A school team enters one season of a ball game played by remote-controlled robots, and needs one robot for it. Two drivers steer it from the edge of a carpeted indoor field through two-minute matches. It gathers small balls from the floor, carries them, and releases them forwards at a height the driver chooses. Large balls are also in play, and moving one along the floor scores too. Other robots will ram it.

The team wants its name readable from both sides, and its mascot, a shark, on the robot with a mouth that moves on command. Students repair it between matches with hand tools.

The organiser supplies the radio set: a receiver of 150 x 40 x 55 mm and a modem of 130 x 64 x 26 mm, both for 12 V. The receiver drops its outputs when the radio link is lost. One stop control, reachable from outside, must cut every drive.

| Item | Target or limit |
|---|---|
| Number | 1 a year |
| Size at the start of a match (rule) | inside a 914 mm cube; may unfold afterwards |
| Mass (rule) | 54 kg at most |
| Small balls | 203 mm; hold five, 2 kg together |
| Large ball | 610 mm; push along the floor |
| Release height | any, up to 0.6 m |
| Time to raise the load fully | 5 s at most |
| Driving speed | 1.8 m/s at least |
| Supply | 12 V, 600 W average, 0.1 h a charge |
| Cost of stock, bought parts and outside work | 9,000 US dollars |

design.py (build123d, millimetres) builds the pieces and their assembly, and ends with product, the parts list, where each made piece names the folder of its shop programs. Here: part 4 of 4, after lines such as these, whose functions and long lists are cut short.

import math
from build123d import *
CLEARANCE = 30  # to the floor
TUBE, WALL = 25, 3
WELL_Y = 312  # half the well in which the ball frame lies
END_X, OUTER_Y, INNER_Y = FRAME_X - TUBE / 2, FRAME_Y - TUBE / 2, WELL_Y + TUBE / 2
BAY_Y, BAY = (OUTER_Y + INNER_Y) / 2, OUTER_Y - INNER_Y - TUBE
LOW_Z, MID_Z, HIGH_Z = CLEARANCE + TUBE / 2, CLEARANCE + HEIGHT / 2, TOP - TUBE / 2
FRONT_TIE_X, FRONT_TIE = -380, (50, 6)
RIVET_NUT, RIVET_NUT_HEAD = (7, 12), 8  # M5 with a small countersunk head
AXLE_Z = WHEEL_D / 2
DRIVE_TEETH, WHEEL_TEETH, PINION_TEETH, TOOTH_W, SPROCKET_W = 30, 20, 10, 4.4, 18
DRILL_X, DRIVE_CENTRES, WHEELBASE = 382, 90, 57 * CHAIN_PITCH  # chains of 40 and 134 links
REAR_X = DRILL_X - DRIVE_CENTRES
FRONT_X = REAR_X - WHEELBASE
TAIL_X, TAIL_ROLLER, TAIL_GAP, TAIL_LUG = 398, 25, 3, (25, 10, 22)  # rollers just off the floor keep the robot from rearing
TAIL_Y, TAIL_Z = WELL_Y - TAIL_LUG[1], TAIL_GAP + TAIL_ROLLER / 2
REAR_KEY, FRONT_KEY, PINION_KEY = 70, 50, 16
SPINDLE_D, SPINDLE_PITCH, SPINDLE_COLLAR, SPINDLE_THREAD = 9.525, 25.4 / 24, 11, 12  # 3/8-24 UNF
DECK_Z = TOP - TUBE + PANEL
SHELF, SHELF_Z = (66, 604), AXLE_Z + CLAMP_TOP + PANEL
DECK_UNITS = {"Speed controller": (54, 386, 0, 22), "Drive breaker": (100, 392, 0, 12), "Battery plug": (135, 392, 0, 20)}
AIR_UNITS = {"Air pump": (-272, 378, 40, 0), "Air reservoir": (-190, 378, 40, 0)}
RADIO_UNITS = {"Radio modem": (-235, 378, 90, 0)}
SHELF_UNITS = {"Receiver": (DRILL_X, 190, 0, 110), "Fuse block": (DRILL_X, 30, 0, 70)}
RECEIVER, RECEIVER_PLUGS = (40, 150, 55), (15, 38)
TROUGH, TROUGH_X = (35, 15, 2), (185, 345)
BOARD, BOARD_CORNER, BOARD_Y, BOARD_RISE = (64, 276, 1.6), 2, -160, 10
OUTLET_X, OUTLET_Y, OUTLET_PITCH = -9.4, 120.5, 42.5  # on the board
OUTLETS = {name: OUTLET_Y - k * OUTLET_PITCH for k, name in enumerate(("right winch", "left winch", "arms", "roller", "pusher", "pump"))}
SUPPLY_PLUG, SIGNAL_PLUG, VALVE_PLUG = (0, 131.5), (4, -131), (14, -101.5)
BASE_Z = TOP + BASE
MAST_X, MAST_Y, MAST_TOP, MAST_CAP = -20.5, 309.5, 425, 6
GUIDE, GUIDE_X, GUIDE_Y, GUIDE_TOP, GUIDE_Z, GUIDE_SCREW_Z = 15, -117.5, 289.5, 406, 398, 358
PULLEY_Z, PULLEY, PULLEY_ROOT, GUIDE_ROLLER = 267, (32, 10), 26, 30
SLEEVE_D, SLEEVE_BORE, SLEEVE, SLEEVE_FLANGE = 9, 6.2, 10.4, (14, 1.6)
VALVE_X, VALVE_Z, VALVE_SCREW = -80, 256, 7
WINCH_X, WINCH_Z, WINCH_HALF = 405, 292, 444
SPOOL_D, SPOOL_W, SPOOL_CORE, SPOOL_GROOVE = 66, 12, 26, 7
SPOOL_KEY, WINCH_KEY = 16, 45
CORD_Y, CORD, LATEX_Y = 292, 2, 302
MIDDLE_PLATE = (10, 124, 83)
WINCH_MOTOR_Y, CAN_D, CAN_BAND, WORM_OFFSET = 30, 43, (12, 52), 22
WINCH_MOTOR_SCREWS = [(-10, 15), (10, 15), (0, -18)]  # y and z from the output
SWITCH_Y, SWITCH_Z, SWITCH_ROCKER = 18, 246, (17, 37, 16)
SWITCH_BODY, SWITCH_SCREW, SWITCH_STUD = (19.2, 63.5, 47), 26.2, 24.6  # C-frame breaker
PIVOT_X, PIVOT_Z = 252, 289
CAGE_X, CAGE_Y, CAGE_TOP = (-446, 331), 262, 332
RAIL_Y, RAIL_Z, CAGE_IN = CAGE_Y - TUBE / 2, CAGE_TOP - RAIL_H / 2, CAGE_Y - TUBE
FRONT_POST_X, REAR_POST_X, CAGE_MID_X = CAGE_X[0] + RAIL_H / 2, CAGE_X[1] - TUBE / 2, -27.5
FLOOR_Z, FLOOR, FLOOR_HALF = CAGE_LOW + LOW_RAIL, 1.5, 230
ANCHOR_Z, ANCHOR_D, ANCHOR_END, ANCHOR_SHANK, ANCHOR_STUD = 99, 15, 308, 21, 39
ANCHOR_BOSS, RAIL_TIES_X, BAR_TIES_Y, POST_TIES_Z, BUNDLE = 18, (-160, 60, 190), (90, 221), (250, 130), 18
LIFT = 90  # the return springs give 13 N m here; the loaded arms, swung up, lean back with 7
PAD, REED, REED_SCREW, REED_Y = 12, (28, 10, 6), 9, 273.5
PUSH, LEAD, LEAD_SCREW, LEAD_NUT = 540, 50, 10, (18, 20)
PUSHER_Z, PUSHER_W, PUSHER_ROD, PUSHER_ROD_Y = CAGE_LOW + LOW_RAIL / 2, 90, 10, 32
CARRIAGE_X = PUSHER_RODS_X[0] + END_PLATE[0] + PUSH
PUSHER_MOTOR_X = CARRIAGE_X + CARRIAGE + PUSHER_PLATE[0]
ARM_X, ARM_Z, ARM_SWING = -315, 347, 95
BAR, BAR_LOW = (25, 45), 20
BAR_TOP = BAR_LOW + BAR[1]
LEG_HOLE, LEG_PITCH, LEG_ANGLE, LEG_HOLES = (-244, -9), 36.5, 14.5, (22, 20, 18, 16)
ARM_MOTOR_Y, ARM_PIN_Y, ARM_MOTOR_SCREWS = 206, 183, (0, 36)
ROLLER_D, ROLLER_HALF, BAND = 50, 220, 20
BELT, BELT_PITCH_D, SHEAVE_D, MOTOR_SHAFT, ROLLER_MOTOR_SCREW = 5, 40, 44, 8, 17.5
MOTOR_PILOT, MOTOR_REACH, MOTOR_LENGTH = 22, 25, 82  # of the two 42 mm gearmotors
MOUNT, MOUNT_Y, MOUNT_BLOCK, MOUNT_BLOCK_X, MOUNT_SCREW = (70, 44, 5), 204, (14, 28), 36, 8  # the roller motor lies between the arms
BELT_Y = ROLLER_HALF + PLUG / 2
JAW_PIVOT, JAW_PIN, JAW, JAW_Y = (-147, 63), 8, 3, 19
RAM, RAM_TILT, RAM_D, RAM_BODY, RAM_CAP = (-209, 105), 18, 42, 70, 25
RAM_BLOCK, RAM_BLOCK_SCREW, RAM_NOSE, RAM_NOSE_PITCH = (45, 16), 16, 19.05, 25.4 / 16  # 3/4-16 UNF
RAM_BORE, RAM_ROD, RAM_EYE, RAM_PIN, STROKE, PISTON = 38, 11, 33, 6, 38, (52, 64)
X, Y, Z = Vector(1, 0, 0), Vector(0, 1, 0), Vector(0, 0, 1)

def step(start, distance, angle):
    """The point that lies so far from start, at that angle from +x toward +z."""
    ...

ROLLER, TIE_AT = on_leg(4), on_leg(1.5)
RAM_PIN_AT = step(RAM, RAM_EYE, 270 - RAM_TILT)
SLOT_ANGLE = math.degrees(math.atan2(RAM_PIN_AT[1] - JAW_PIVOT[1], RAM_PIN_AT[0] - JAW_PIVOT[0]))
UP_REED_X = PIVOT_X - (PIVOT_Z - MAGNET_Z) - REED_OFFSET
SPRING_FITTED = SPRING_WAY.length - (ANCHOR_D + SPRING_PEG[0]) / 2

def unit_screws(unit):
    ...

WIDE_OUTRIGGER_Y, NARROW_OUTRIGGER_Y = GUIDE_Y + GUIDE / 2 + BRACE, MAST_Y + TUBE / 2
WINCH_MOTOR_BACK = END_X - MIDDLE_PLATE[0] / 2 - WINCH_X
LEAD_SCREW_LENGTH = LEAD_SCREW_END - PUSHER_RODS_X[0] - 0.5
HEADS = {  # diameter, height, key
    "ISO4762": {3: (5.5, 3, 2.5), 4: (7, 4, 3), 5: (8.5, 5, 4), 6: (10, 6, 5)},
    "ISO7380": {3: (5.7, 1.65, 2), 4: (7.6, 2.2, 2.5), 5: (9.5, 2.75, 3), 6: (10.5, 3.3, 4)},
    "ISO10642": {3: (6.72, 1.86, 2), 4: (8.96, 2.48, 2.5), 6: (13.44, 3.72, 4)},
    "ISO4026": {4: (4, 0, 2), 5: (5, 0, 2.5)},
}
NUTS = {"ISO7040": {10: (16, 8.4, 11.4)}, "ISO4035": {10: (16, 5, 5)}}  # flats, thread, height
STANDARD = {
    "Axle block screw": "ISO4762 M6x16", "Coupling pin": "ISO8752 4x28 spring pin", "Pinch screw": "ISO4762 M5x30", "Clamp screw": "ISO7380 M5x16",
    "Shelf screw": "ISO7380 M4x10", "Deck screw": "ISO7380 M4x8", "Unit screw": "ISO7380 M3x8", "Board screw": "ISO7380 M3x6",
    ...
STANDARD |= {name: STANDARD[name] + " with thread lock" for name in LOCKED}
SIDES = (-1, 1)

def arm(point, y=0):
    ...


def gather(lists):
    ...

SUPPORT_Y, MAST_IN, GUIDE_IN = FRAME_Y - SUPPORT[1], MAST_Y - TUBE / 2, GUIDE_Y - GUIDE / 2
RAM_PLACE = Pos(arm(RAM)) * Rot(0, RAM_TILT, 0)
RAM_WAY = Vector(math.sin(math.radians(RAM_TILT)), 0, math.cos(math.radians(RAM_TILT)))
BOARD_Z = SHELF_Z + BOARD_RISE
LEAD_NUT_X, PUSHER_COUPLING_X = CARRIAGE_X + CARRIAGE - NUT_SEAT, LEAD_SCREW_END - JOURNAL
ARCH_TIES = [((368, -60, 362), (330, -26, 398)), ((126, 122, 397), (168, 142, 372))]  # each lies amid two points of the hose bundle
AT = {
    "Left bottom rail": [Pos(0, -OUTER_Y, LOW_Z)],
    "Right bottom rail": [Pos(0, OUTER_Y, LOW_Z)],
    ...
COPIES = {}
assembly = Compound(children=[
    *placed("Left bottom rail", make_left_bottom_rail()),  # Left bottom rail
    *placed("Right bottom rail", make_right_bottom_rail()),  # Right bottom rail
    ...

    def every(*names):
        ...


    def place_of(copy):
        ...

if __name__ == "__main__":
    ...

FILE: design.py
    def at(*names, side=0, x=None, reach=40):
        """The copies on one side, or near one x."""
        spots = {copy: place_of(copy).position for copy in every(*names)}
        return [copy for copy, p in spots.items() if p.Y * side >= 0 and (x is None or abs(p.X - x) < reach)]

    BOXES = {copy: shape.bounding_box(optimal=False) for name in AT for copy, shape in zip(every(name), COPIES[name])}

    def meet(a, b):
        """Whether two copies lie face to face, or one inside the other."""
        laps = sorted(min(p, q) - max(r, s) for p, q, r, s in zip(BOXES[a].max, BOXES[b].max, BOXES[a].min, BOXES[b].min))
        return laps[0] > -0.1 and laps[1] > 1

    def joined(how, name, *others):
        return [[a, b, how] for a in every(name) for b in every(*others) if meet(a, b)]

    def put(copies, way, travel):
        return {"put": copies, "from": way, "travel": travel}

    def fit(copies, travel=50, back=False):
        """Screws, nuts and pins come along their own axes: one step for each direction."""
        ways = {}
        for copy in copies:
            ways.setdefault(tuple(round(v * (-1 if back else 1), 4) + 0 for v in Plane(place_of(copy)).z_dir), []).append(copy)
        return [put(same, way, travel) for way, same in ways.items()]

    def group(name, steps, **way_in):
        return [{"group": name, "steps": steps}, {"put": ["@" + name], **way_in}]

    # Made pieces: (material, finish): names
    BLUE, YELLOW = "#22386e paint", "#e8b91e"
    MADE = {
        ("aluminium 6061-T6", "aluminium"): [
            "Left bottom rail", "Right bottom rail", "Inner bottom rail", "Left top rail", "Right top rail", "Inner top rail", "Rear bottom rail", "Rear top rail", "End tie", "Cover tie", "Corner post", "Well post",
            "Mid post", "Front tie", "Drill beam", "Deck tie", "Battery tray", "Battery key", "Battery stop", "Cable trough", "Control shelf", "Support stub", "Front panel", "Left cover", "Right cover", "Rear cover", "Axle block", "Drill clamp",
            "Wheel spacer", "Chain spacer", "Front spacer", "Pinion spacer", "Pivot lug", "Spool", "Left frame rail", "Right frame rail", "Frame rear post",
            "Frame front post", "Frame mid post", "Frame slim post", "Frame bottom rail", "Frame waist rail", "Frame top beam", "Frame waist beam",
            "Frame floor beam", "Frame top strap", "Frame cross rod", "Pivot block", "Arm lug", "Arm rest", "Arm hanger", "Crossbar", "Left arm", "Right arm",
            "Arm tie", "Roller spacer", "Roller tube", "Roller plug", "Motor pulley", "Cylinder block", "Cheek block", "Cheek spacer", "Anchor boss", "Crossbar sleeve",
            "Spring peg", "Tail lug", "Frame floor rib", "Pusher plate", "Pusher knee", "Motor mount", "Mount block"],
        ("aluminium 6061-T6", "grey aluminium"): ["Pusher rod"],
        ("aluminium 6061-T6", BLUE): [
            "Side plate", "Mast base", "Mast", "Mast plug", "Mast cap", "Guide post", "Link plate", "Inner brace", "Outer brace", "Wide outrigger", "Narrow outrigger",
            "Outrigger foot", "Shaft support", "Middle plate", "Jaw plate", "Jaw rod"],
        ("aluminium 5052-H32", "aluminium"): ["Frame floor"],
        ("aluminium 6061-T6", YELLOW + " paint"): ["Cheek"],
        ("steel C45", "steel"): ["Rear axle", "Front axle", "Countershaft", "Arm shaft", "Roller axle", "Jaw pin", "Anchor pin", "Winch muff"],
        ("alloy steel 42CrMo4", "steel"): ["Winch shaft"],
        ("spring steel", "zinc steel"): ["Return spring"],
        ("stainless steel 303", "stainless steel"): ["Coupling", "Coupling hub", "Pusher coupling"],
        ("phosphor bronze", "bronze"): ["Pivot bush", "Arm bush", "Coupling disc"],
        ("brass C360", "brass"): ["Pulley sleeve", "Brace spacer"],
        ("acetal (POM)", "white plastic"): ["Cord pulley", "Guide roller", "Tail roller", "Pusher carriage", "Pusher end plate"],
        ("PC", "clear"): ["Guard", "Hose guard", "Air deck", "Radio deck", "Pusher paddle"],
        ("PC", "#8f7466 plastic"): ["Rear panel"],
        ("ABS", YELLOW + " plastic"): ["Sign panel"],
        ("foam", "#d2482c rubber"): ["Roller sleeve"],
        ("rubber", "#4a2a20 rubber"): ["Roller band"],
        ("FR4", "green"): ["Relay board"],
    }

    def unit(name, material, finish, grams, *threads):
        return {"bought": name, "material": material, "finish": finish, "grams": grams, **({"threads": list(threads)} if threads else {})}

    def thread(d, start, way, depth, male=False, pitch=None):
        return {"male": male, "d": d, "pitch": pitch or {3: 0.5, 4: 0.7, 5: 0.8, 10: 1.5}[d], "from": list(start), "to": list(Vector(start) + way * depth)}

    def feet(table, name):
        return [thread(3, (x, y, 0), Z, 7) for x, y in unit_screws((0, 0, *table[name][2:]))]

    DRILL = "12 V drill motor, suppressed, with 25:1 planetary gearbox, 800 rpm, 12 N m and 105 A at stall"
    WINCH_MOTOR = "12 V worm gear motor, suppressed, self-locking, 55 rpm, 5 N m rated, 14 N m stall, with Hall pulse sensor"

    ARM_MOTOR = "12 V two-stage worm gear motor, suppressed, self-locking, 10 rpm, 16 N m rated, 40 N m stall, with potentiometer and two limit switches"
    ROLLER_MOTOR = "12 V planetary gear motor 42 mm, suppressed, 350 rpm, 1 N m rated, 3 N m stall"
    PUSHER_MOTOR = ROLLER_MOTOR + ", with Hall pulse sensor"
    LEAD_SET = f"high-helix lead screw {LEAD_SCREW} x {LEAD}, {LEAD_SCREW_LENGTH:.0f} long, stainless, with machined ends and plastic sleeve nut"
    CYLINDER = f"double-acting air cylinder, bore {RAM_BORE}, stroke {STROKE}, 2 bar, with rod eye"
    FLANGE, WHEEL, AIR_PUMP = "pressed flange ball bearing SBPFL201, 12 mm bore", "wheel 150 x 32 with rubber tread, 12 mm keyed bore", "air pump 12 V 40 W, 2 bar, with pressure switch and relief valve"
    SPROCKET = "sprocket ANSI 35, {} teeth, 12 mm keyed bore"
    KEYS = {"Rear key": REAR_KEY, "Front key": FRONT_KEY, "Pinion key": PINION_KEY, "Spool key": SPOOL_KEY, "Winch key": WINCH_KEY}
    BOUGHT = {
        **{name: {"bought": size} for name, size in STANDARD.items()},
        **{name: {"bought": size, "finish": "zinc steel"} for name, size in STANDARD.items() if size.split()[0] in HEADS | NUTS},
        **{name: {"bought": STANDARD[name], "material": "spring steel", "finish": "blackened steel"} for name in STANDARD if "spring pin" in STANDARD[name]},
        **{name: {"bought": STANDARD[name], "finish": "blackened steel"} for name in ("Foot bolt", "Cheek bolt", "Cheek screw", "Roller screw", "Winch motor screw")},
        **{f"Axle bearing {part}": {"bought": "BEARING 6001"} for part in ("inner", "outer")},
        **{f"Roller bearing {part}": {"bought": "BEARING 6000"} for part in ("inner", "outer")},
        **{name: unit(f"parallel key DIN 6885 A 4x4x{length}", "steel", "steel", round(length / 8)) for name, length in KEYS.items()},
        "Wheel hub": unit(WHEEL, "PA6-GF30", "light grey plastic", 260),
        "Tyre": unit(WHEEL, "rubber", "black rubber", 190),
        "Wheel sprocket": unit(SPROCKET.format(WHEEL_TEETH), "steel", "blackened steel", 210),
        "Drive sprocket": unit(SPROCKET.format(DRIVE_TEETH), "steel", "blackened steel", 330),
        "Pinion": unit(SPROCKET.format(PINION_TEETH), "steel", "blackened steel", 40),
        "Wheel chain": unit("roller chain ANSI 35, 134 links", "steel", "steel", 425),
        "Drive chain": unit("roller chain ANSI 35, 40 links", "steel", "steel", 125),
        "Drill gearbox": unit(DRILL, "PA6-GF30", "#a08a3c plastic", 260),
        "Drill motor": unit(DRILL, "steel", "zinc steel", 330),
        "Drill spindle": unit(DRILL, "steel", "steel", 40, thread(SPINDLE_D, (0, 0, SPINDLE_COLLAR), Z, SPINDLE_THREAD, True, SPINDLE_PITCH)),
        "Speed controller": unit("reversing speed controller 12 V 120 A, with ramp and current limit", "ABS", "black plastic", 110, *feet(DECK_UNITS, "Speed controller")),
        "Drive breaker": unit("self-resetting circuit breaker 12 V 50 A", "bakelite", "dark grey plastic", 50, *feet(DECK_UNITS, "Drive breaker")),
        "Battery plug": unit("two-pole battery connector SB50, 120 A", "PC", "#b5301f plastic", 45, *feet(DECK_UNITS, "Battery plug")),
        "Battery": unit("nickel-metal hydride battery pack 12 V 5 Ah, ten high-rate D cells, with 100 A slow fuse and thermal cut-out", "ABS", "#b5301f plastic", 1650),
        "Battery strap": {**unit("hook-and-loop strap 40 x 600 with a self-adhesive patch", "fabric", "#e8e0cc fabric", 25), "inside": "black fabric"},
        "Air pump": unit(AIR_PUMP, "ABS", "#26262e plastic", 380, *feet(AIR_UNITS, "Air pump")),
        "Pump head": unit(AIR_PUMP, "brass", "brass", 90),
        "Air reservoir": unit("air reservoir 50 ml, 6 bar, with vent valve", "PP", "#e8e0cc plastic", 40, *feet(AIR_UNITS, "Air reservoir")),
        "Air valve": unit("5/3 double solenoid valve 12 V 2 W, exhaust centre", "aluminium", "aluminium", 60, *(thread(3, (k * VALVE_SCREW, 16, 0), -Y, 7) for k in SIDES)),
        "Radio modem": unit("900 MHz radio modem 12 V 3 W", "ABS", "black plastic", 300, *feet(RADIO_UNITS, "Radio modem")),
        "Receiver": unit("robot receiver and controller 12 V 3 W, stops all outputs on loss of radio", "aluminium", "aluminium", 650, *feet(SHELF_UNITS, "Receiver")),
        "Fuse block": unit("fuse and distribution block 12 V 150 A, six ways, with studs and return bar", "PBT-GF30", "black plastic", 120, *feet(SHELF_UNITS, "Fuse block")),
        "Main switch": unit("main switch, stop button and magnetic circuit breaker in one, C frame, 12 V 125 A, long delay", "bakelite", "black plastic", 115, *(thread(3, (0, k * SWITCH_SCREW, 0), -Z, 7.5) for k in SIDES)),
        "Reed switch": unit("reed limit switch 0.5 A", "ABS", "black plastic", 5),
        "Board standoff": unit("hexagon standoff M3 x 10", "brass", "brass", 2, thread(3, (0, 0, 0), Z, BOARD_RISE)),
        "Rivet nut": {**unit("rivet nut M5, small countersunk head", "steel", "zinc steel", 2, thread(5, (0, 0, -WALL - 2), -Z, RIVET_NUT[1] - WALL - 2)), "set": True},
        "Flange housing": unit(FLANGE, "steel", "zinc steel", 110),
        "Flange insert": unit(FLANGE, "steel", "blackened steel", 40, thread(4, (10, 0, -14), -X, 4)),
        "Winch motor": unit(WINCH_MOTOR, "steel", "zinc steel", 680, *(thread(4, (WINCH_MOTOR_BACK, y, z), -X, 9) for y, z in WINCH_MOTOR_SCREWS)),
        "Winch motor hub": unit(WINCH_MOTOR, "steel", "blackened steel", 70),
        "Arm motor": unit(ARM_MOTOR, "steel", "zinc steel", 850, *(thread(5, (x, CAGE_IN - ARM_MOTOR_Y, RAIL_Z - ARM_Z), -Y, 18) for x in ARM_MOTOR_SCREWS)),
        "Arm motor hub": unit(ARM_MOTOR, "steel", "blackened steel", 70),
        "Roller motor": unit(ROLLER_MOTOR, "steel", "zinc steel", 420, *(thread(4, (k * ROLLER_MOTOR_SCREW, 0, 0), Z, 12) for k in SIDES)),
        "Roller motor shaft": unit(ROLLER_MOTOR, "steel", "steel", 14),
        "Pusher motor": unit(PUSHER_MOTOR, "steel", "zinc steel", 430, *(thread(4, (k * ROLLER_MOTOR_SCREW, 0, 0), Z, 12) for k in SIDES)),
        "Pusher motor shaft": unit(PUSHER_MOTOR, "steel", "steel", 14),
        "Lead screw": unit(LEAD_SET, "stainless steel", "stainless steel", 330),
        "Lead nut": unit(LEAD_SET, "acetal (POM)", "#e6d27a plastic", 5),
        "Top line": unit("clear nylon line 2 mm, 1100 long", "PA6", "clear", 4),
        "Side line": unit("clear nylon line 2 mm, 900 long", "PA6", "clear", 3),
        "Roller belt": unit("round polyurethane belt 5 x 380", "TPU", "#d8c8a0 rubber", 10),  # stretched 10%: it slips at 1.2 N m
        "Cylinder barrel": unit(CYLINDER, "aluminium", "#2a1c18 paint", 170, thread(RAM_NOSE, (0, 0, 0), -Z, RAM_BLOCK[1], True, RAM_NOSE_PITCH)),
        "Cylinder cap": unit(CYLINDER, "aluminium", "aluminium", 70),
        "Piston rod": unit(CYLINDER, "steel", "chrome", 110),
        "Pivot screw": unit("shoulder screw ISO 7379 12x30", "steel", "blackened steel", 52, thread(10, (0, 0, 0), -Z, 16.4, True)),
        **{name: unit("cable tie 4 x 250", "PA6", "white plastic", 1) for name in ("Motor tie", "Cylinder tie", "Rail tie", "Crossbar tie", "Deck cable tie", "Post tie", "Bundle tie")},
        "Crossbar buffer": unit("latex tubing 7 x 3, 100 long", "rubber NR", "#e6b85a rubber", 3),
    }
    PIECES = {name: {"folder": name.lower().replace(" ", "_"), "material": material, "finish": finish} for (material, finish), names in MADE.items() for name in names}
    PIECES["Crossbar sleeve"]["folder"], PIECES["Tail sleeve"] = "crush_sleeve", PIECES["Pulley sleeve"]

    # What moves as one
    HANDS = {"left": -1, "right": 1}
    AXLES = ("Rear axle", "Front axle", "Countershaft")
    ON_AXLE = (*AXLES, "Rear key", "Front key", "Pinion key", "Wheel hub", "Tyre", "Wheel sprocket", "Drive sprocket", "Pinion", "Wheel spacer",
               "Chain spacer", "Front spacer", "Pinion spacer", "Axle bearing inner", "Drill spindle", "Coupling", "Coupling disc", "Coupling hub", "Coupling pin")
    STATIONS = {"rear wheel": REAR_X, "front wheel": FRONT_X, "countershaft": DRILL_X}
    FRAME_RAILS = ("Left frame rail", "Right frame rail")
    FRAME_POSTS = ("Frame rear post", "Frame front post", "Frame mid post", "Frame slim post")
    BODIES = {
        "chassis": every("Left bottom rail"),
        **{f"{hand} {station}": at(*ON_AXLE, side=side, x=x) for hand, side in HANDS.items() for station, x in STATIONS.items()},
        "spools": every("Winch shaft", "Winch muff", "Spool", "Spool key", "Spool set screw", "Cord screw", "Flange insert", "Insert set screw", "Winch motor hub", "Winch key"),
        **{f"{hand} pulley": at("Cord pulley", side=side) for hand, side in HANDS.items()},
        **{f"{hand} guide roller": at("Guide roller", side=side) for hand, side in HANDS.items()},
        **{f"{hand} tail roller": at("Tail roller", side=side) for hand, side in HANDS.items()},
        "frame": every(*FRAME_RAILS, *FRAME_POSTS, "Frame bottom rail", "Frame waist rail", "Frame top beam", "Frame waist beam", "Frame floor beam", "Frame top strap",
                       "Frame cross rod", "Frame floor", "Floor screw", "Pivot block", "Pivot bush", "Anchor boss", "Anchor pin", "Anchor nut", "Rail tie", "Limit magnet", "Arm lug", "Arm bush",
                       "Lug screw", "Arm rest", "Rest screw", "Rest pad", "Arm motor", "Arm motor screw", "Frame floor rib", "Top line", "Side line", "Post tie",
                       "Pusher rod", "Pusher rod screw", "Pusher plate", "Pusher end plate", "Pusher set screw", "Pusher motor", "Pusher motor screw") + ["Bundle tie-2"],
        "pusher": every("Pusher carriage", "Lead nut", "Lead nut screw", "Pusher knee", "Knee screw", "Pusher paddle", "Paddle screw"),
        "pusher screw": every("Lead screw", "Pusher coupling", "Coupling set screw", "Pusher motor shaft"),
        "arms": every("Arm shaft", "Arm motor hub", "Arm motor pin", "Arm hanger", "Hanger pin", "Crossbar", "Crossbar buffer", "Left arm", "Right arm", "Root screw",
                      "Arm tie", "Tie screw", "Roller axle", "Roller screw", "Roller spacer", "Roller bearing inner", "Roller motor", "Roller motor screw", "Roller belt",
                      "Motor mount", "Mount block", "Mount screw",
                      "Cheek", "Cheek block", "Cheek spacer", "Cheek bolt", "Crossbar sleeve", "Crossbar tie", "Cheek root screw", "Cheek screw", "Jaw pin", "Cylinder block", "Cylinder barrel", "Cylinder cap", "Cylinder tie"),
        "roller": every("Roller tube", "Roller plug", "Roller sleeve", "Roller band", "Roller bearing outer"),
        "motor pulley": every("Roller motor shaft", "Motor pulley", "Pulley set screw"),
        "piston": every("Piston rod", "Rod pin"),
        "jaw": every("Jaw plate", "Jaw rod"),
    }

    # All welds are TIG, dressed flush under plates and covers
    CHASSIS_RAILS = ("Left bottom rail", "Right bottom rail", "Inner bottom rail", "Left top rail", "Right top rail", "Inner top rail")
    CHASSIS_CROSS = ("Corner post", "Well post", "Mid post", "End tie", "Cover tie", "Rear bottom rail", "Rear top rail", "Front tie", "Drill beam", "Deck tie", "Battery tray", "Support stub", "Cable trough", "Battery stop", "Spring peg")
    JOINS = gather([
        *(joined("weld", rail, *CHASSIS_CROSS) for rail in CHASSIS_RAILS),
        joined("weld", "Battery tray", "Battery key", "Battery stop"),
        joined("weld", "Drill beam", "Tail lug"),
        joined("weld", "Mast base", "Mast", "Guide post", "Link plate", "Inner brace", "Outer brace", "Pivot lug", "Wide outrigger", "Narrow outrigger"),
        joined("weld", "Mast", "Mast plug", "Mast cap", "Outer brace", "Link plate"),
        joined("weld", "Guide post", "Link plate"),
        joined("weld", "Outrigger foot", "Wide outrigger", "Narrow outrigger"),
        *(joined("weld", rail, *FRAME_POSTS, "Frame top beam", "Frame top strap", "Frame cross rod", "Pivot block") for rail in FRAME_RAILS),
        *(joined("weld", post, "Frame bottom rail", "Frame waist rail", "Frame waist beam", "Frame floor beam") for post in FRAME_POSTS),
        joined("weld", "Frame bottom rail", "Frame floor rib"),
        joined("weld", "Frame rear post", "Anchor boss"),
        joined("weld", "Crossbar", "Arm hanger"),
        joined("weld", "Jaw plate", "Jaw rod"),
        joined("press", "Pivot bush", "Pivot block"),
        joined("press", "Arm bush", "Arm lug"),
        joined("press", "Axle bearing outer", "Axle block"),
        joined("press", "Roller bearing outer", "Roller plug"),
        # Inner rings are a push fit on h6 shafting, and spacers locate them
        joined("press", "Axle bearing inner", *AXLES),
        joined("press", "Roller bearing inner", "Roller axle"),
        # Spring pins are sold 0.4 oversize and drawn as they sit; their holes in bought hubs and spindles are drilled at fitting
        joined("press", "Coupling pin", "Coupling", "Coupling hub"),
        joined("press", "Cord keeper", "Mast", "Link plate"),
        # The base pins' holes are drilled through base and rail once both pivots are in line
        joined("press", "Base pin", "Mast base"),
        joined("press", "Arm shaft", "Hanger pin", "Arm motor pin"),
        joined("press", "Rod pin", "Piston rod"),
        joined("stake", "Rivet nut", *CHASSIS_RAILS),
        # Pump and cylinder come whole from their makers, however these join them
        joined("press", "Pump head", "Air pump"),
        joined("crimp", "Cylinder cap", "Cylinder barrel"),
        joined("clamp", "Drill clamp", "Drill gearbox", "Drill motor"),
        joined("glue", "Roller tube", "Roller plug", "Roller sleeve", "Roller band"),
        joined("glue", "Limit magnet", "Frame bottom rail"),
        joined("glue", "Down pad", "Front tie"),
        joined("glue", "Up pad", "Mast base"),
        joined("glue", "Rest pad", "Arm rest"),
        joined("glue", "Crossbar buffer", "Crossbar"),
        # The strap runs through the tray's slots and closes on itself; its glued patch only keeps it from creeping round
        joined("tie", "Battery strap", "Battery"),
        joined("glue", "Battery strap", "Battery tray"),
        joined("tie", "Rail tie", "Right frame rail"),
        joined("tie", "Post tie", "Frame rear post"),
        joined("linked", "Top line", "Frame cross rod", "Frame top beam"),
        joined("linked", "Side line", "Frame front post", "Frame mid post"),
        joined("tie", "Crossbar tie", "Crossbar"),
        joined("linked", "Deck cable tie", "Air deck", "Radio deck"),
        [["Motor tie-1", "Winch motor-1", "tie"], ["Cylinder tie-1", "Cylinder barrel-1", "tie"]],
    ])

    def hinge(name, on, point, way=Y, moves=None, **more):
        return {"name": name, "type": "hinge", "on": on, "moves": moves or name, "at": list(point), "axis": list(way), **more}

    def cord_run(angle):
        """From the pulley to the anchor pin, with the frame raised by that angle."""
        pin = Vector(REAR_POST_X - PIVOT_X, 0, ANCHOR_Z - PIVOT_Z).rotate(Axis.Y, angle)
        return (pin - Vector(MAST_X - PIVOT_X, 0, PULLEY_Z - PIVOT_Z)).length

    WINCH_RATIO = round(math.degrees(2 * (cord_run(0) - cord_run(LIFT)) / (SPOOL_CORE + CORD)) / LIFT, 1)
    JOINTS = [
        *(hinge(f"{hand} {station}", "chassis", (x, side * BAY_Y, AXLE_Z), -Y) for hand, side in HANDS.items() for station, x in STATIONS.items()),
        hinge("lift", "chassis", (PIVOT_X, 0, PIVOT_Z), moves="frame", range=[0, LIFT]),
        hinge("spools", "chassis", (WINCH_X, 0, WINCH_Z)),
        *(hinge(f"{hand} pulley", "chassis", (MAST_X, side * CORD_Y, PULLEY_Z)) for hand, side in HANDS.items()),
        *(hinge(f"{hand} guide roller", "chassis", (GUIDE_X, side * (GUIDE_IN - SLEEVE / 2), GUIDE_Z)) for hand, side in HANDS.items()),
        *(hinge(f"{hand} tail roller", "chassis", (TAIL_X, side * (TAIL_Y - SLEEVE / 2), TAIL_Z)) for hand, side in HANDS.items()),
        {"name": "push", "type": "slide", "on": "frame", "moves": "pusher", "at": [CARRIAGE_X, 0, PUSHER_Z], "axis": list(-X), "range": [0, PUSH]},
        hinge("pusher screw", "frame", (LEAD_NUT_X, 0, PUSHER_Z), X),
        hinge("arms", "frame", arm((0, 0)), range=[0, ARM_SWING]),
        hinge("roller", "arms", arm(ROLLER), -Y),
        hinge("motor pulley", "arms", arm(LEG_HOLE, BELT_Y), -Y),
        {"name": "bite", "type": "slide", "on": "arms", "moves": "piston", "at": arm(RAM), "axis": list(-RAM_WAY), "range": [0, STROKE]},
        hinge("jaw", "arms", arm(JAW_PIVOT), -Y),
    ]
    COUPLES = [
        *({"follows": f"{hand} countershaft", "drive": f"{hand} rear wheel", "between": [f"Pinion-{k}", f"Drive sprocket-{k}"], "belt": f"Drive chain-{k}"} for k, hand in enumerate(HANDS, 1)),
        *({"follows": f"{hand} front wheel", "drive": f"{hand} rear wheel", "between": [f"Wheel sprocket-{k + 2}", f"Wheel sprocket-{k}"], "belt": f"Wheel chain-{k}"} for k, hand in enumerate(HANDS, 1)),
        # The cords run from the spools round the pulleys to the anchor pins; weight and return springs keep them taut. Their ratio runs from 10 to 14.4; this is its mean
        {"follows": "spools", "drive": "lift", "ratio": WINCH_RATIO, "cable": True},
        {"follows": "pusher screw", "drive": "push", "ratio": 360 / LEAD, "between": ["Lead screw-1", "Lead nut-1"], "unit": True},
        {"follows": "motor pulley", "drive": "roller", "between": ["Motor pulley-1", "Roller plug-2"], "belt": "Roller belt-1"},
    ]
    DRIVES = [
        *({"joint": f"{hand} rear wheel", "by": [f"Drill gearbox-{k}", f"Drill spindle-{k}"], "rated": 9, "peak": 34, "speed": 1600} for k, hand in enumerate(HANDS, 1)),
        {"joint": "lift", "by": ["Winch motor-1", "Winch motor hub-1"], "rated": 85, "peak": 240, "speed": 25, "brake": True},
        {"joint": "arms", "by": ["Arm motor-1", "Arm motor hub-1"], "rated": 16, "peak": 40, "speed": 60, "brake": True},
        # The round belt runs 1 to 1 and slips at 1.2 N m, before the motor stalls
        {"joint": "roller", "by": ["Roller motor-1", "Roller motor shaft-1"], "rated": 1, "peak": 1.2, "speed": 2100},
        # 1 N m on a lead of 50, with 55% left by nut and guides. It counts pulses from its rear stop, which bears a stall
        {"joint": "push", "by": ["Pusher motor-1", "Pusher motor shaft-1"], "rated": 69, "peak": 207, "speed": 290},
        {"joint": "bite", "by": ["Cylinder barrel-1", "Piston rod-1"], "rated": 200, "peak": 225, "speed": 55},
    ]

    # Order of assembly
    ABOVE, BELOW, REAR, FRONT, LEFT, RIGHT = (0, 0, 1), (0, 0, -1), (1, 0, 0), (-1, 0, 0), (0, -1, 0), (0, 1, 0)

    def axle_steps(hand, station):
        """An axle is built on the bench and passed in from the side, between the rails."""
        side, x = HANDS[hand], STATIONS[station]
        here = lambda *names: at(*names, side=side, x=x)
        out, back = (0, side, 0), (0, -side, 0)
        bearings, blocks = list(zip(here("Axle bearing inner"), here("Axle bearing outer"))), here("Axle block")
        hubs = [here("Wheel hub", "Tyre"), here("Wheel sprocket"), here("Drive sprocket"), here("Pinion"), here("Chain spacer", "Front spacer")]
        steps = [{"put": here(*AXLES)}, put(here("Rear key", "Front key", "Pinion key"), REAR, 20), *(put(hub, out, 120) for hub in hubs if hub)]
        steps.append(put(here("Wheel spacer", "Pinion spacer"), back, 140))
        for rings, block, way in zip(bearings, blocks, (back, out)):
            steps += [put(list(rings), way, 70), put([block], way, 80)]
        if x == DRILL_X:
            steps += [put(here("Coupling hub"), back, 30), *fit(here("Coupling pin")[1:], 40)]
        rise = 1 if x == DRILL_X else MID_Z - AXLE_Z
        return group(f"{hand} {station} set", steps, path=[[0, 0, rise], [0, side * 220, 0]])

    def drill_steps(hand, side):
        clamps, out = at("Drill clamp", side=side), (0, side, 0)
        steps = [{"put": at("Drill gearbox", "Drill motor", "Drill spindle", side=side)}, put(clamps[:1], (0, -side, 0), 60), put(clamps[1:], out, 80),
                 put(at("Coupling", side=side), out, 40), *fit(at("Coupling pin", side=side)[:1], 40), put(at("Coupling disc", side=side), out, 20)]
        return group(f"{hand} drill", steps, path=[[0, -side * 25, 0], [0, 0, 250]])

    def deck_steps(name, side, units, screws):
        return group(name.lower(), [{"put": every(name)}, *(put(copies, ABOVE, 60) for copies in units), *fit(screws, 20)], **{"from": ABOVE, "travel": 200})

    def mast_steps(hand, side):
        here = lambda *names: at(*names, side=side)
        steps = [{"put": here("Mast base")}, put(here("Mast", "Guide post", "Inner brace"), ABOVE, 100), *fit(here("Mast plug"), 40), put(here("Mast cap", "Link plate", "Outer brace", "Pivot lug"), ABOVE, 200),
                 put(here("Wide outrigger", "Narrow outrigger"), ABOVE, 220), put(here("Outrigger foot"), (0, side, 0), 30), put(here("Brace spacer"), ABOVE, 60),
                 *fit(here("Brace screw"), 20), put(here("Up pad"), BELOW, 10)]
        steps += [put(here("Cord pulley", "Guide roller"), ABOVE, 200), *fit(here("Pulley sleeve"), 20), *fit(here("Pulley screw", "Guide screw", "Peg screw", "Stow screw", "Cord keeper"), 40)]
        if side < 0:
            steps += [put(every("Air valve"), ABOVE, 60), *fit(every("Valve screw"), 20), put(["Reed switch-2"], ABOVE, 20), *fit(every("Reed screw")[2:], 20)]
        return group(f"{hand} mast frame", steps, **{"from": ABOVE, "travel": 100})

    CHASSIS_STEPS = [
        {"put": ["Inner bottom rail-1"]}, put(every("Rear bottom rail", "Drill beam"), RIGHT, 50), put(["Inner bottom rail-2"], RIGHT, 50),
        put(every("End tie")[:4], ABOVE, 50), put(every("Left bottom rail", "Right bottom rail"), ABOVE, 50), put(every("Front tie"), BELOW, 20),
        put(every("Corner post", "Well post", "Mid post"), ABOVE, 50), put(every("Left top rail", "Right top rail", "Inner top rail"), ABOVE, 50),
        put(every("End tie")[4:] + every("Cover tie", "Rear top rail", "Battery tray"), ABOVE, 50), put(every("Battery key", "Battery stop", "Support stub"), ABOVE, 30),
        put(every("Deck tie"), BELOW, 20), put(every("Cable trough", "Tail lug"), BELOW, 20), *fit(every("Spring peg"), 20), *fit(every("Rivet nut"), 20),
        put(every("Tail roller"), REAR, 60), *fit(every("Tail sleeve"), 20), *fit(every("Tail screw"), 30),
    ]
    PUSHER_STEPS = [
        {"put": every("Pusher plate")}, put(every("Pusher motor", "Pusher motor shaft"), REAR, 40), *fit(every("Pusher motor screw"), 20),
        put(every("Pusher coupling"), FRONT, 30), put(every("Lead screw", "Lead nut"), FRONT, 30), *fit(every("Coupling set screw"), 20),
        put(every("Pusher carriage"), FRONT, 650), *fit(every("Lead nut screw"), 30), put(every("Pusher rod"), FRONT, 750), put(every("Pusher end plate"), FRONT, 20), *fit(every("Pusher set screw"), 20),
    ]
    FRAME_STEPS = [
        {"put": ["Frame floor beam-2"]}, put(every(*FRAME_POSTS[:2]), ABOVE, 320), put(every("Frame bottom rail"), BELOW, 40), put(["Frame floor beam-1"] + every("Frame floor rib"), BELOW, 40), put(every(*FRAME_POSTS[2:]), ABOVE, 320),
        put(every("Frame waist rail"), ABOVE, 200), put(every("Frame waist beam"), ABOVE, 200), put(every(*FRAME_RAILS), ABOVE, 50), put(every("Frame top beam", "Frame top strap", "Frame cross rod"), ABOVE, 50),
        *(put(at("Pivot block", "Anchor boss", side=side), (0, side, 0), 40) for side in SIDES),
        *group("pusher drive", PUSHER_STEPS, **{"from": BELOW, "travel": 60}), *fit(every("Pusher rod screw"), 45),
        {"put": every("Frame floor"), "path": [[0, 0, 25], [-820, 0, 0]]}, *fit(every("Floor screw"), 20),
        *group("paddle", [{"put": every("Pusher knee")}, put(every("Pusher paddle"), FRONT, 20), *fit(every("Paddle screw"), 20)], **{"from": ABOVE, "travel": 300}), *fit(every("Knee screw"), 40),
        *fit(every("Pivot bush", "Anchor pin", "Limit magnet")), *fit(every("Anchor nut"), 30), put(every("Arm rest"), ABOVE, 30), *fit(every("Rest screw"), 45), put(every("Rest pad"), ABOVE, 20),
    ]
    ROLLER_STEPS = [
        {"put": every("Roller tube")}, put(every("Roller band"), RIGHT, 260), *fit(every("Roller sleeve"), 240), *fit(every("Roller plug"), 30),
        put(every("Roller axle"), RIGHT, 500), *(put(at("Roller bearing inner", "Roller bearing outer", side=side), (0, side, 0), 30) for side in SIDES), *fit(every("Roller spacer"), 20, back=True),
    ]
    JAW_STEPS = [
        {"put": every("Cylinder block")}, put(every("Cylinder barrel", "Cylinder cap", "Piston rod"), list(RAM_WAY), 60),
        *group("jaw weldment", [{"put": ["Jaw plate-1"]}, put(every("Jaw rod"), RIGHT, 20), put(["Jaw plate-2"], RIGHT, 20)], **{"from": list(-RAM_WAY), "travel": 80}),
        put(every("Rod pin", "Jaw pin"), RIGHT, 60), put(["Cheek-1"], LEFT, 30), put(every("Cheek spacer"), RIGHT, 30), put(["Cheek-2"], RIGHT, 30), *fit(every("Cheek screw"), 20),
        *(put(at("Cheek block", side=side), (0, side, 0), 30) for side in SIDES), *fit(every("Cheek root screw")),
        {"put": every("Cylinder tie"), "in_place": "tied"},
    ]
    ARM_STEPS = [
        {"put": every("Crossbar")}, *(put(at("Arm hanger", side=side), (0, side, 0), 30) for side in SIDES),
        put(every("Right arm"), RIGHT, 40), put(every("Mount block"), LEFT, 20),
        *group("roller drive", [
            {"put": every("Motor mount")}, put(every("Roller motor", "Roller motor shaft"), LEFT, 40), *fit(every("Roller motor screw"), 30),
            put(every("Motor pulley"), RIGHT, 40), *fit(every("Pulley set screw"), 20)], **{"from": LEFT, "travel": 40}), *fit(every("Mount screw"), 60),
        put(every("Arm tie"), LEFT, 30), *group("roller set", ROLLER_STEPS, **{"from": BELOW, "travel": 80}), put(every("Left arm"), LEFT, 30),
        *fit(every("Root screw", "Tie screw", "Roller screw"), 40), *fit(every("Crossbar sleeve"), 30),
        {"put": every("Roller belt"), "in_place": "wound"},  # laid round both pulleys and butt-welded there
        *group("jaw head", JAW_STEPS, **{"from": FRONT, "travel": 60}), *fit(every("Cheek bolt")), put(every("Crossbar buffer"), REAR, 20),
        put(every("Arm motor", "Arm motor hub"), BELOW, 80), put(every("Arm shaft"), LEFT, 530), *fit(every("Hanger pin", "Arm motor pin"), 40, back=True),
        *gather(group(f"{hand} arm lug", [{"put": at("Arm lug", side=side)}, *fit(at("Arm bush", side=side), 30)], **{"from": (0, side, 0), "travel": 30}) for hand, side in HANDS.items()),
    ]
    # The winch is built along its shaft on the bench and lowered on whole, so that its supports find their own line
    WINCH_STEPS = [
        {"put": every("Winch muff")},
        *gather(group(f"{hand} half shaft", [{"put": at("Winch shaft", side=side)}, put(at("Winch key", side=side), ABOVE, 20)], **{"from": (0, side, 0), "travel": 20}) for hand, side in HANDS.items()),
        *(put(at("Winch motor", "Winch motor hub", side=side), (0, side, 0), 450) for side in SIDES),
        put(every("Spool key"), ABOVE, 20), *fit(every("Spool"), 170), *fit(every("Spool set screw", "Cord screw"), 40),
        *gather(group(f"{hand} winch bearing", [
            {"put": at("Shaft support", side=side)}, put(at("Flange housing", "Flange insert", side=side), (0, -side, 0), 30), *fit(at("Flange screw", side=side), 20)],
            **{"from": (0, side, 0), "travel": 50}) for hand, side in HANDS.items()),
        *group("switch plate", [{"put": every("Middle plate")}, put(every("Main switch"), FRONT, 30), *fit(every("Switch screw"), 20)], **{"from": REAR, "travel": 90}),
        *fit(every("Winch motor screw"), 20),
    ]
    ORDER = [
        *CHASSIS_STEPS,
        *gather(axle_steps(hand, station) for hand in HANDS for station in reversed(STATIONS)), *fit(every("Axle block screw")),
        *gather(drill_steps(hand, side) for hand, side in HANDS.items()), *fit(every("Clamp screw", "Pinch screw"), 40),
        {"put": every("Wheel chain", "Drive chain"), "in_place": "threaded"},
        *deck_steps("Air deck", -1, [at(*DECK_UNITS, "Air reservoir", side=-1), every("Air pump", "Pump head")], [c for c in at("Unit screw", side=-1) if c not in at("Unit screw", x=DRILL_X)]),
        *deck_steps("Radio deck", 1, [at(*DECK_UNITS, *RADIO_UNITS, side=1)], [c for c in at("Unit screw", side=1) if c not in at("Unit screw", x=DRILL_X)]),
        *deck_steps("Control shelf", 0, [every(*SHELF_UNITS, "Board standoff")], at("Unit screw", x=DRILL_X)),
        *fit(every("Deck screw", "Shelf screw"), 20), {"put": every("Deck cable tie"), "in_place": "tied"}, put(every("Relay board"), ABOVE, 160), *fit(every("Board screw"), 20),
        put(every("Down pad") + ["Reed switch-1"], ABOVE, 20), *fit(every("Reed screw")[:2], 20),
        *gather(mast_steps(hand, side) for hand, side in HANDS.items()), *fit(every("Base bolt", "Foot bolt")),
        *group("ball frame", FRAME_STEPS, path=[[0, 0, 20], [-900, 0, 0]]), *fit(every("Pivot screw"), 60), *fit(every("Pivot nut"), 15),
        *fit(every("Base pin"), 20, back=True), *({"put": at("Return spring", side=side), "from": (0, side, 0), "travel": 20} for side in SIDES),
        *group("arm set", ARM_STEPS, **{"from": ABOVE, "travel": 300}), *fit(every("Arm motor screw"), 45),
        *({"put": at("Lug screw", side=side), "path": [[0, 0, -70], [0, -side * 120, 0], [0, 0, -80]]} for side in SIDES),
        *group("winch", WINCH_STEPS, **{"from": ABOVE, "travel": 150}), *fit(every("Support screw", "Middle plate screw"), 90), *fit(every("Insert set screw")),
        {"put": every("Top line", "Side line", "Motor tie", "Bundle tie", "Rail tie", "Post tie", "Crossbar tie"), "in_place": "tied"},
        put(every("Hose guard", "Rear cover"), REAR, 100), *fit(every("Hose guard screw", "Rear cover screw"), 40),
        put(every("Guard"), ABOVE, 200), *fit(every("Guard screw"), 20), put(every("Battery"), ABOVE, 100), {"put": every("Battery strap"), "in_place": "tied"},
        *(put(at(name, side=side), (0, side, 0), 20) for name in ("Side plate", "Sign panel") for side in SIDES),
        put(every("Rear panel"), REAR, 20), put(every("Front panel"), FRONT, 20), put(every("Left cover", "Right cover"), ABOVE, 20),
        *fit(every("Cover screw", "Plate screw", "Sign screw", "Rear panel screw", "Front panel screw"), 20),
    ]

    # Electrics. Two 12 V, 5 Ah NiMH packs in parallel, each with its own 100 A slow fuse and a 120 A plug; the frame is isolated.
    #   Their cells give 50 A for a match and 105 A for a start; each pack is charged by itself, off the robot.
    #   Main rail, 12 V, 125 A: plugs (10 mm2) - main breaker, which is the stop button and cuts every drive - fuse block (16 mm2).
    #     Its long delay lets both drills start at once, 210 A.
    #   Drive rails, 12 V, 50 A each: fuse block - breaker - 120 A speed controller - drill motor; 6 mm2. A drill takes 28 A at its
    #     rated torque, 45 A in a skid turn and 105 A at stall.
    #   Relay rail, 12 V, 60 A: fuse block - relay board; 10 mm2. From its pairs of 30 A relays, rated and at stall: each winch motor
    #     (6 and 17 A), the arm motor (4 and 10 A), the roller and the pusher motor (6 and 18 A); from a transistor the pump (3.4 A);
    #     each behind 20 A, on a 60 A plug and 2.5 mm2. From two more transistors the valve's coils (0.2 A).
    #   Control rail, 12 V, 2 A: fuse block - receiver - radio modem. The receiver sends pulses to both speed controllers and eleven lines
    #     to the relay board, and reads both reed switches, the pulses of winch and pusher, and the arm motor's potentiometer and limit switches.
    #   The worms lock themselves, so there are no brake coils. Loss of radio drops every output.
    # Air, 2 bar: pump - reservoir - 5/3 valve - both ends of the cylinder; without current both ends are vented and the jaw goes limp.
    # The cords are braided polyethylene that breaks at 3.5 kN; the knots at the anchor pins set them to one length.
    # Grey and white cables hold several cores; lugs, plugs and hose barbs are left out
    RED, BLACK, GREY, WHITE, LATEX = "red rubber", "black rubber", "grey rubber", "#f0ead8 plastic", "#e6b85a rubber"

    def headings(points):
        """Legs that run along an axis stay straight; the others bend to meet them."""
        legs = [b - a for a, b in zip(points, points[1:])]
        legs = [leg / leg.length ** 2 * (1000 if max(map(abs, leg)) > 0.9999 * leg.length else 1) for leg in legs]
        return [way.normalized() for way in (legs[0], *(a + b for a, b in zip(legs, legs[1:])), legs[-1])]

    def run(d, finish, *route, side=1):
        """A cable through the points, which lie on the body last named."""
        body, bodies, points = "chassis", [], []
        for item in route:
            if isinstance(item, str):
                body = item
            else:
                x, y, z = item
                bodies.append(body)
                points.append(Vector(x, side * y, z))
        return {"d": d, "finish": finish, "through": [[body, list(point), list(way)] for body, point, way in zip(bodies, points, headings(points))]}

    def leads(d, apart, *route, side=1):
        """A red and a black lead side by side."""
        return [run(d, finish, *(Vector(point) + Vector(apart) * k for point in route), side=side) for finish, k in ((RED, 0.5), (BLACK, -0.5))]

    def strand(k, route):
        """One of the six lines that lie round the middle of a bundle."""
        points = [Vector(item) for item in route if not isinstance(item, str)]
        across, spots = X, []
        for point, way in zip(points, headings(points)):
            across = (across - way * across.dot(way)).normalized()
            spots.append(point + across.rotate(Axis((0, 0, 0), way), 60 * k) * BUNDLE / 3)
        return [item if isinstance(item, str) else spots.pop(0) for item in route]

    def cord(side):
        r, (x, z) = (PULLEY_ROOT + CORD) / 2, (MAST_X, PULLEY_Z)
        turn = [(*step((x, z), r, angle), angle) for angle in (94, 170, 245)]
        return {"d": CORD, "finish": WHITE, "through": [
            ["spools", [WINCH_X, side * CORD_Y, WINCH_Z + (SPOOL_CORE + CORD) / 2], [-1, 0, -0.06]],
            *(["chassis", [px, side * CORD_Y, pz], [-math.sin(math.radians(angle)), 0, math.cos(math.radians(angle))]] for px, pz, angle in turn),
            ["frame", [REAR_POST_X - 5, side * CORD_Y, ANCHOR_Z + 2.5], [0.91, 0, -0.41]]]}

    def latex(side, k):
        """One strand of the loop that helps the winch; it goes slack as the frame stands up."""
        peg = MAST_TOP + MAST_CAP + 5
        pin = step((REAR_POST_X, ANCHOR_Z), 8 * k, 45)
        return run(7, LATEX, (MAST_X, MAST_Y + 8 * k, peg), (MAST_X + 20, LATEX_Y + 4 * k, peg - 4 + 3 * k), (MAST_X + 45, LATEX_Y, peg - 28 + 5 * k),
                   "frame", (pin[0], LATEX_Y, pin[1]), side=side)

    # Each bay has fifteen lanes, five across and three high: along the deck, through the trough, and in over the control shelf
    def on_deck(k, x):
        return x, WELL_Y + TUBE + 4 + 6 * (k % 5), DECK_Z + 4.5 + 5.2 * (k // 5)

    def over_shelf(k, y):
        return DRILL_X + 6 + 5.5 * (k % 5), y, SHELF_Z + RECEIVER[2] + 8 + 5.5 * (k // 5)

    def lane(k):
        (_, y, z), (x, _, _) = on_deck(k, 0), over_shelf(k, 0)
        return [*(on_deck(k, x) for x in TROUGH_X), (x - 12, y - 4, z - 24), over_shelf(k, WELL_Y), over_shelf(k, WELL_Y - 35)]

    def to_fuses(k, side, x, y):
        """Down onto a terminal of the fuse block; like the lane, it is given for the right side."""
        top = SHELF_Z + 18
        return [over_shelf(k, side * y + 50), ((over_shelf(k, 0)[0] + x) / 2, side * y + 12, top + 32), (x, side * y, top + 12), (x, side * y, top)]

    def receiver(x, level, end=-1):
        """Out of a plug in one end of the receiver."""
        y, z = SHELF_UNITS["Receiver"][1] + end * (RECEIVER[1] / 2 + 5), SHELF_Z + RECEIVER_PLUGS[level]
        return [(DRILL_X + x, y + end * out, z + rise) for out, rise in ((0, 0), (12, 2), (28, 16))]

    def socket(x, y, high=16):
        """The mouth of a plug on the relay board, and a point above it."""
        return [(DRILL_X + x, BOARD_Y + y, BOARD_Z + BOARD[2] + high + rise) for rise in (0, 14)]

    def outlet(name):
        return socket(OUTLET_X, OUTLETS[name])

    def left(route):
        return [(x, -y, z) for x, y, z in route]

    def port(x, z):
        """Into the cylinder's side."""
        return [(RAM_PLACE * Pos(x * out, 0, z)).position for out in (RAM_D / 2 + 16, RAM_D / 2)]

    # The bundle arches onto the frame near its pivot, lies on the right rail, and loops round the end of the arm shaft
    RAIL_LANE, BAR_LANE = (RAIL_Y, CAGE_TOP + BUNDLE / 2), (ARM_X - BAR[0] / 2, ARM_Z + BAR_TOP + BUNDLE / 2)
    ARCH_ROUTE = [(374, -172, 196), (376, -168, 222), (379, -148, 245), (382, -112, 252), (383, -80, 266), (383, -70, 298), (383, -70, 324), *ARCH_TIES[0],
                  "frame", (118, 90, 422), *ARCH_TIES[1], (228, 170, 352), (264, 198, 344), (264, 236, 342), (228, *RAIL_LANE), *((x, *RAIL_LANE) for x in RAIL_TIES_X[::-1])]
    OVER_BEAM = ARCH_ROUTE[:ARCH_ROUTE.index((264, 198, 344))]
    TO_ARMS = [*ARCH_ROUTE, (-200, 258, 341), (-235, 280, 328), (-272, 290, 310), (-305, 290, 325), "arms", (-322, 285, 385)]
    OVER_BAR = [*TO_ARMS, (-327, 268, 416), *((BAR_LANE[0], y, BAR_LANE[1] + rise) for y, rise in ((BAR_TIES_Y[1], 0), (155, 12), (BAR_TIES_Y[0], 0))), (-334, 40, 424), (-362, 8, 430), (-405, 2, 446)]
    STUD_X, STUDS_Y = END_X - MIDDLE_PLATE[0] / 2 - SWITCH_BODY[2] - 8, (SWITCH_Y + SWITCH_STUD, SWITCH_Y - SWITCH_STUD)
    VALVE_FACE, PLUG_Y = WIDE_OUTRIGGER_Y + 32, DECK_UNITS["Battery plug"][1]

    def bay(side):
        """The pack's and the drive's cables of one side."""
        fuse_y, stud = 30 + side * 18, side * STUDS_Y[0]
        to_drill = lambda k, x, z: [*lane(k)[:-1], (412, 285, 85 + z), (424, 255, 50 + z), (425, 200, 15 + z), (423, 130, z + 2), (414, 96, z), ((414 + x) / 2, 84, z), (x, 96, AXLE_Z), (x, 118, AXLE_Z)]
        return [
            *leads(6, (6, 0, 0), (215, 360, 272), (206, 344, 274), (180, 340, 278), (152, 352, 276), (138, 378, 264), (135, PLUG_Y, 245), (135, PLUG_Y, 231), side=side),
            run(6, RED, (153, 376, 215.5), (166, 374, 215.5), *lane(4), over_shelf(4, stud + 90), (385, stud + 30, 192), (STUD_X + 3 * side, stud + 2, 220), (STUD_X + 3 * side, stud, SWITCH_Z - 3), side=side),
            run(6, BLACK, (153, 376, 222), (166, 374, 222), *lane(9), *to_fuses(9, side, 399, 30 + side * 36), side=side),
            run(5, RED, (107, 392, 267), (107, 390, 279), (107, 376, 285), (112, 361, 268), (126, 354, 236), on_deck(12, 152), *lane(12), *to_fuses(12, side, 366, fuse_y), side=side),
            run(5, RED, (93, 392, 267), (91, 392, 279), (80, 391, 285), (69, 390, 275), (66, 390, 253), side=side),
            run(5, BLACK, (80, 374, 222), (93, 371, 221), on_deck(7, 125), *lane(7), *to_fuses(7, side, 399, fuse_y), side=side),
            *(run(5, finish, (x, 369, 228), (x + 4, 355, 228), on_deck(k, x + 30), *to_drill(k, DRILL_X + tab, z), side=side)
              for finish, k, x, tab, z in ((RED, 10, 45, 15, AXLE_Z + 3), (BLACK, 11, 60, -15, AXLE_Z - 3))),
            run(3, GREY, (28, 380, 220), (14, 378, 219), (7, 366, 217), (16, 354, 216), on_deck(2, 45), *lane(2)[:-1],
                *(receiver(8, 1, 1)[::-1] if side > 0 else [over_shelf(2, 250), over_shelf(2, -45), *left(receiver(8, 1)[::-1])]), side=side),
        ]

    def to_pusher(dy):
        """Down the back of the right rear post and along the floor beam."""
        back, floor = CAGE_X[1] + 3.5, FLOOR_Z + 7
        return [(285, 205 + dy, 345), (326, 232 + dy, 340), (back + 2, RAIL_Y + dy, 315), *((back, RAIL_Y + dy, z) for z in POST_TIES_Z), (back + 2, 238 + dy, 82),
                (322 - dy, 215, floor), (316 - dy, 190, floor), (316 - dy, 50, floor), (311 - dy, 24, floor), (PUSHER_MOTOR_X + MOTOR_LENGTH - 4, 12 + dy, PUSHER_Z + 13)]

    def from_valve(x, z, k):
        return left([(VALVE_X + x, VALVE_FACE, z), (VALVE_X + x + 2, VALVE_FACE + 13, z - 1), (VALVE_X + x + 22, VALVE_FACE + 24, (z + 222) / 2), on_deck(k, -15), *lane(k)])

    CABLES = [
        *(cord(side) for side in SIDES),
        *(latex(side, k) for side in SIDES for k in SIDES),
        *gather(bay(side) for side in SIDES),

        run(8, RED, *((x, STUDS_Y[1], z) for x, z in ((STUD_X, SWITCH_Z - 3), (STUD_X, 200), (366, 160), (366, SHELF_Z + 18)))),
        # Relay board, small motors and valve
        *leads(6, (7, 0, 0), (386, -8, SHELF_Z + 18), (386, -5, 150), (384, -17, 164), *socket(*SUPPLY_PLUG)[::-1]),
        *gather(leads(3.5, (0, 5, 0), *outlet(f"{hand} winch"), (353, 35 * side - 20, 215), *((x, side * WINCH_MOTOR_Y, z) for x, z in ((351, 262), (357, 282), (372, 286)))) for hand, side in HANDS.items()),
        run(6, WHITE, *outlet("arms"), (372, -150, 174), *strand(2, ARCH_ROUTE[:-1]), (-60, 244, 341), (-125, 222, 335), (-170, 206, 316), (-197, 206, 314)),
        run(6, WHITE, *outlet("roller"), *strand(3, TO_ARMS), (-332, 270, 416), (-362, 238, 420), (-400, 232, 400), (-470, 226, 380), (-500, 180, 362), (-515, 112, 346),
            *(arm(LEG_HOLE, MOUNT_Y - MOTOR_LENGTH - out) for out in (22, 0))),
        run(6, WHITE, *outlet("pusher"), (373, -192, 174), *strand(5, OVER_BEAM), *to_pusher(2)),
        *(run(3.5, finish, *left([on_deck(k, -242), on_deck(k, 0), *lane(k)]), *socket(OUTLET_X + pole, OUTLETS["pump"])[::-1]) for finish, k, pole in ((RED, 3, 3.6), (BLACK, 8, -3.6))),
        run(4, GREY, *from_valve(-6, 262, 1), *socket(*VALVE_PLUG, 7)[::-1]),
        # Receiver, radio and sensors
        run(4, GREY, (382, 71, SHELF_Z + 18), (382, 74, 138), (382, 88, 146), *receiver(0, 1)[1::-1]),
        run(6, GREY, *receiver(12, 0), (408, 50, 158), (414, -20, 158), (412, -170, 162), (398, -280, 156), *socket(*SIGNAL_PLUG, 7)[::-1]),
        run(5, GREY, (-170, 356, 218), on_deck(1, -120), on_deck(1, 0), *lane(1)[:-1], *receiver(-4, 1, 1)[::-1]),
        run(3, GREY, *receiver(-4, 0), (380, 74, 200), (388, 72, 250), (391, 62, 271), (392, 47, 274)),
        run(4, GREY, *receiver(-6, 1), (378, 45, 172), (380, -120, 172), (376, -160, 176), *strand(4, ARCH_ROUTE[:-1]), (-60, 240, 339), (-125, 216, 328), (-170, 200, 310), (-201, 200, 308)),
        run(3, GREY, *receiver(-12, 1), (372, 45, 176), (372, -120, 180), (373, -160, 182), *OVER_BEAM, *to_pusher(-2.5)),
        run(3, GREY, *left([(x, y, BASE_Z + REED[2] / 2) for x, y in ((UP_REED_X - REED[0] / 2, REED_Y), (-122, REED_Y), (-144, 296), (-144, 330))]),
            *left([(-128, 354, 229), on_deck(13, -100), on_deck(13, 0), *lane(13)]), over_shelf(13, 40), *receiver(-10, 0)[::-1]),
        run(3, GREY, (FRONT_TIE_X, -REED_Y - REED[1] / 2, CLEARANCE + REED[2] / 2), (-382, -296, 40), (-392, -312, 75), (-405, -332, 140), (-408, -341, 200), (-400, -341, 215),
            *left([on_deck(0, -370), on_deck(0, 0), *lane(0)]), over_shelf(0, 40), *receiver(4, 0)[::-1]),
        # Air lines
        run(6, WHITE, (-253, -378, 262), (-232, -378, 262), (-212, -378, 256), (-200, -378, 245)),
        run(6, WHITE, (-148, -378, 230), (-128, -376, 229), (-102, -366, 232), (-88, -349, 246), (VALVE_X - 6, -VALVE_FACE, 251)),
        run(5, WHITE, *from_valve(6, 251, 5), (382, -205, 177), *strand(0, OVER_BAR), (-455, 0, 459), *port(1, 8)),
        run(5, WHITE, *from_valve(6, 261, 6), (384, -200, 177), *strand(1, OVER_BAR), (-450, 10, 464), (-500, 32, 466), (-570, 28, 470), (-632, 4, 472), (-642, 0, 500), (-595, 0, 522), *port(-1, PISTON[1] + 4)),
    ]

    product = {
        "name": "FRC competition robot 2-Minute Warning (1996)",
        "yearly": 1,
        "pieces": PIECES | BOUGHT,
        "bodies": BODIES,
        "joins": JOINS,
        "joints": JOINTS,
        "loops": [{"between": ["jaw", "piston"], "type": "slot", "at": arm(RAM_PIN_AT), "axis": list(Y), "along": [math.cos(math.radians(SLOT_ANGLE)), 0, math.sin(math.radians(SLOT_ANGLE))]}],
        "couples": COUPLES,
        "stops": [
            {"joint": "lift", "at": 0, "between": ["Frame bottom rail-1", "Down pad-1"]},
            {"joint": "lift", "at": LIFT, "between": ["Anchor pin-1", "Up pad-1"]},
            {"joint": "push", "at": 0, "between": ["Pusher carriage-1", "Pusher plate-1"]},
            {"joint": "push", "at": PUSH, "between": ["Pusher carriage-1", "Pusher end plate-1"]},
            {"joint": "arms", "at": 0, "between": ["Left arm-1", "Rest pad-1"]},
            {"joint": "bite", "at": 0, "between": ["Piston rod-1", "Cylinder cap-1"]},
            {"joint": "bite", "at": STROKE, "between": ["Piston rod-1", "Cylinder barrel-1"]},
        ],
        "springs": [{"copy": copy, "from": ["frame", list(place.position)], "to": ["chassis", list((place * Pos(0, 0, SPRING_FITTED)).position)]} for copy, place in zip(every("Return spring"), AT["Return spring"])],
        "drives": DRIVES,
        "tools": [{"on": "Roller band-1", "at": arm((ROLLER[0], ROLLER[1] - ROLLER_D / 2)), "payload_kg": 2}],
        "rolls": {"along": [-1, 0, 0], "wheels": [[f"{hand} {station}", *at("Tyre", side=side, x=STATIONS[station])] for hand, side in HANDS.items() for station in ("rear wheel", "front wheel")]},
        "cables": CABLES,
        "order": ORDER,
        "show": [
            {"move": {"roll": 400, "roller": 1080}, "seconds": 0.8},
            {"move": {"lift": 50, "arms": 10}, "seconds": 2},
            {"move": {"push": PUSH, "roller": -1080}, "seconds": 1.9},
            {"move": {"lift": 15, "push": 0, "arms": 55, "bite": STROKE}, "seconds": 1.9},
            {"move": {"lift": 0, "arms": 0, "bite": 0, "roll": 0}, "seconds": 1},
        ],
        "spec": {"grams": 52000, "volts": 12, "watts": 600, "run_hours": 0.1},
    }
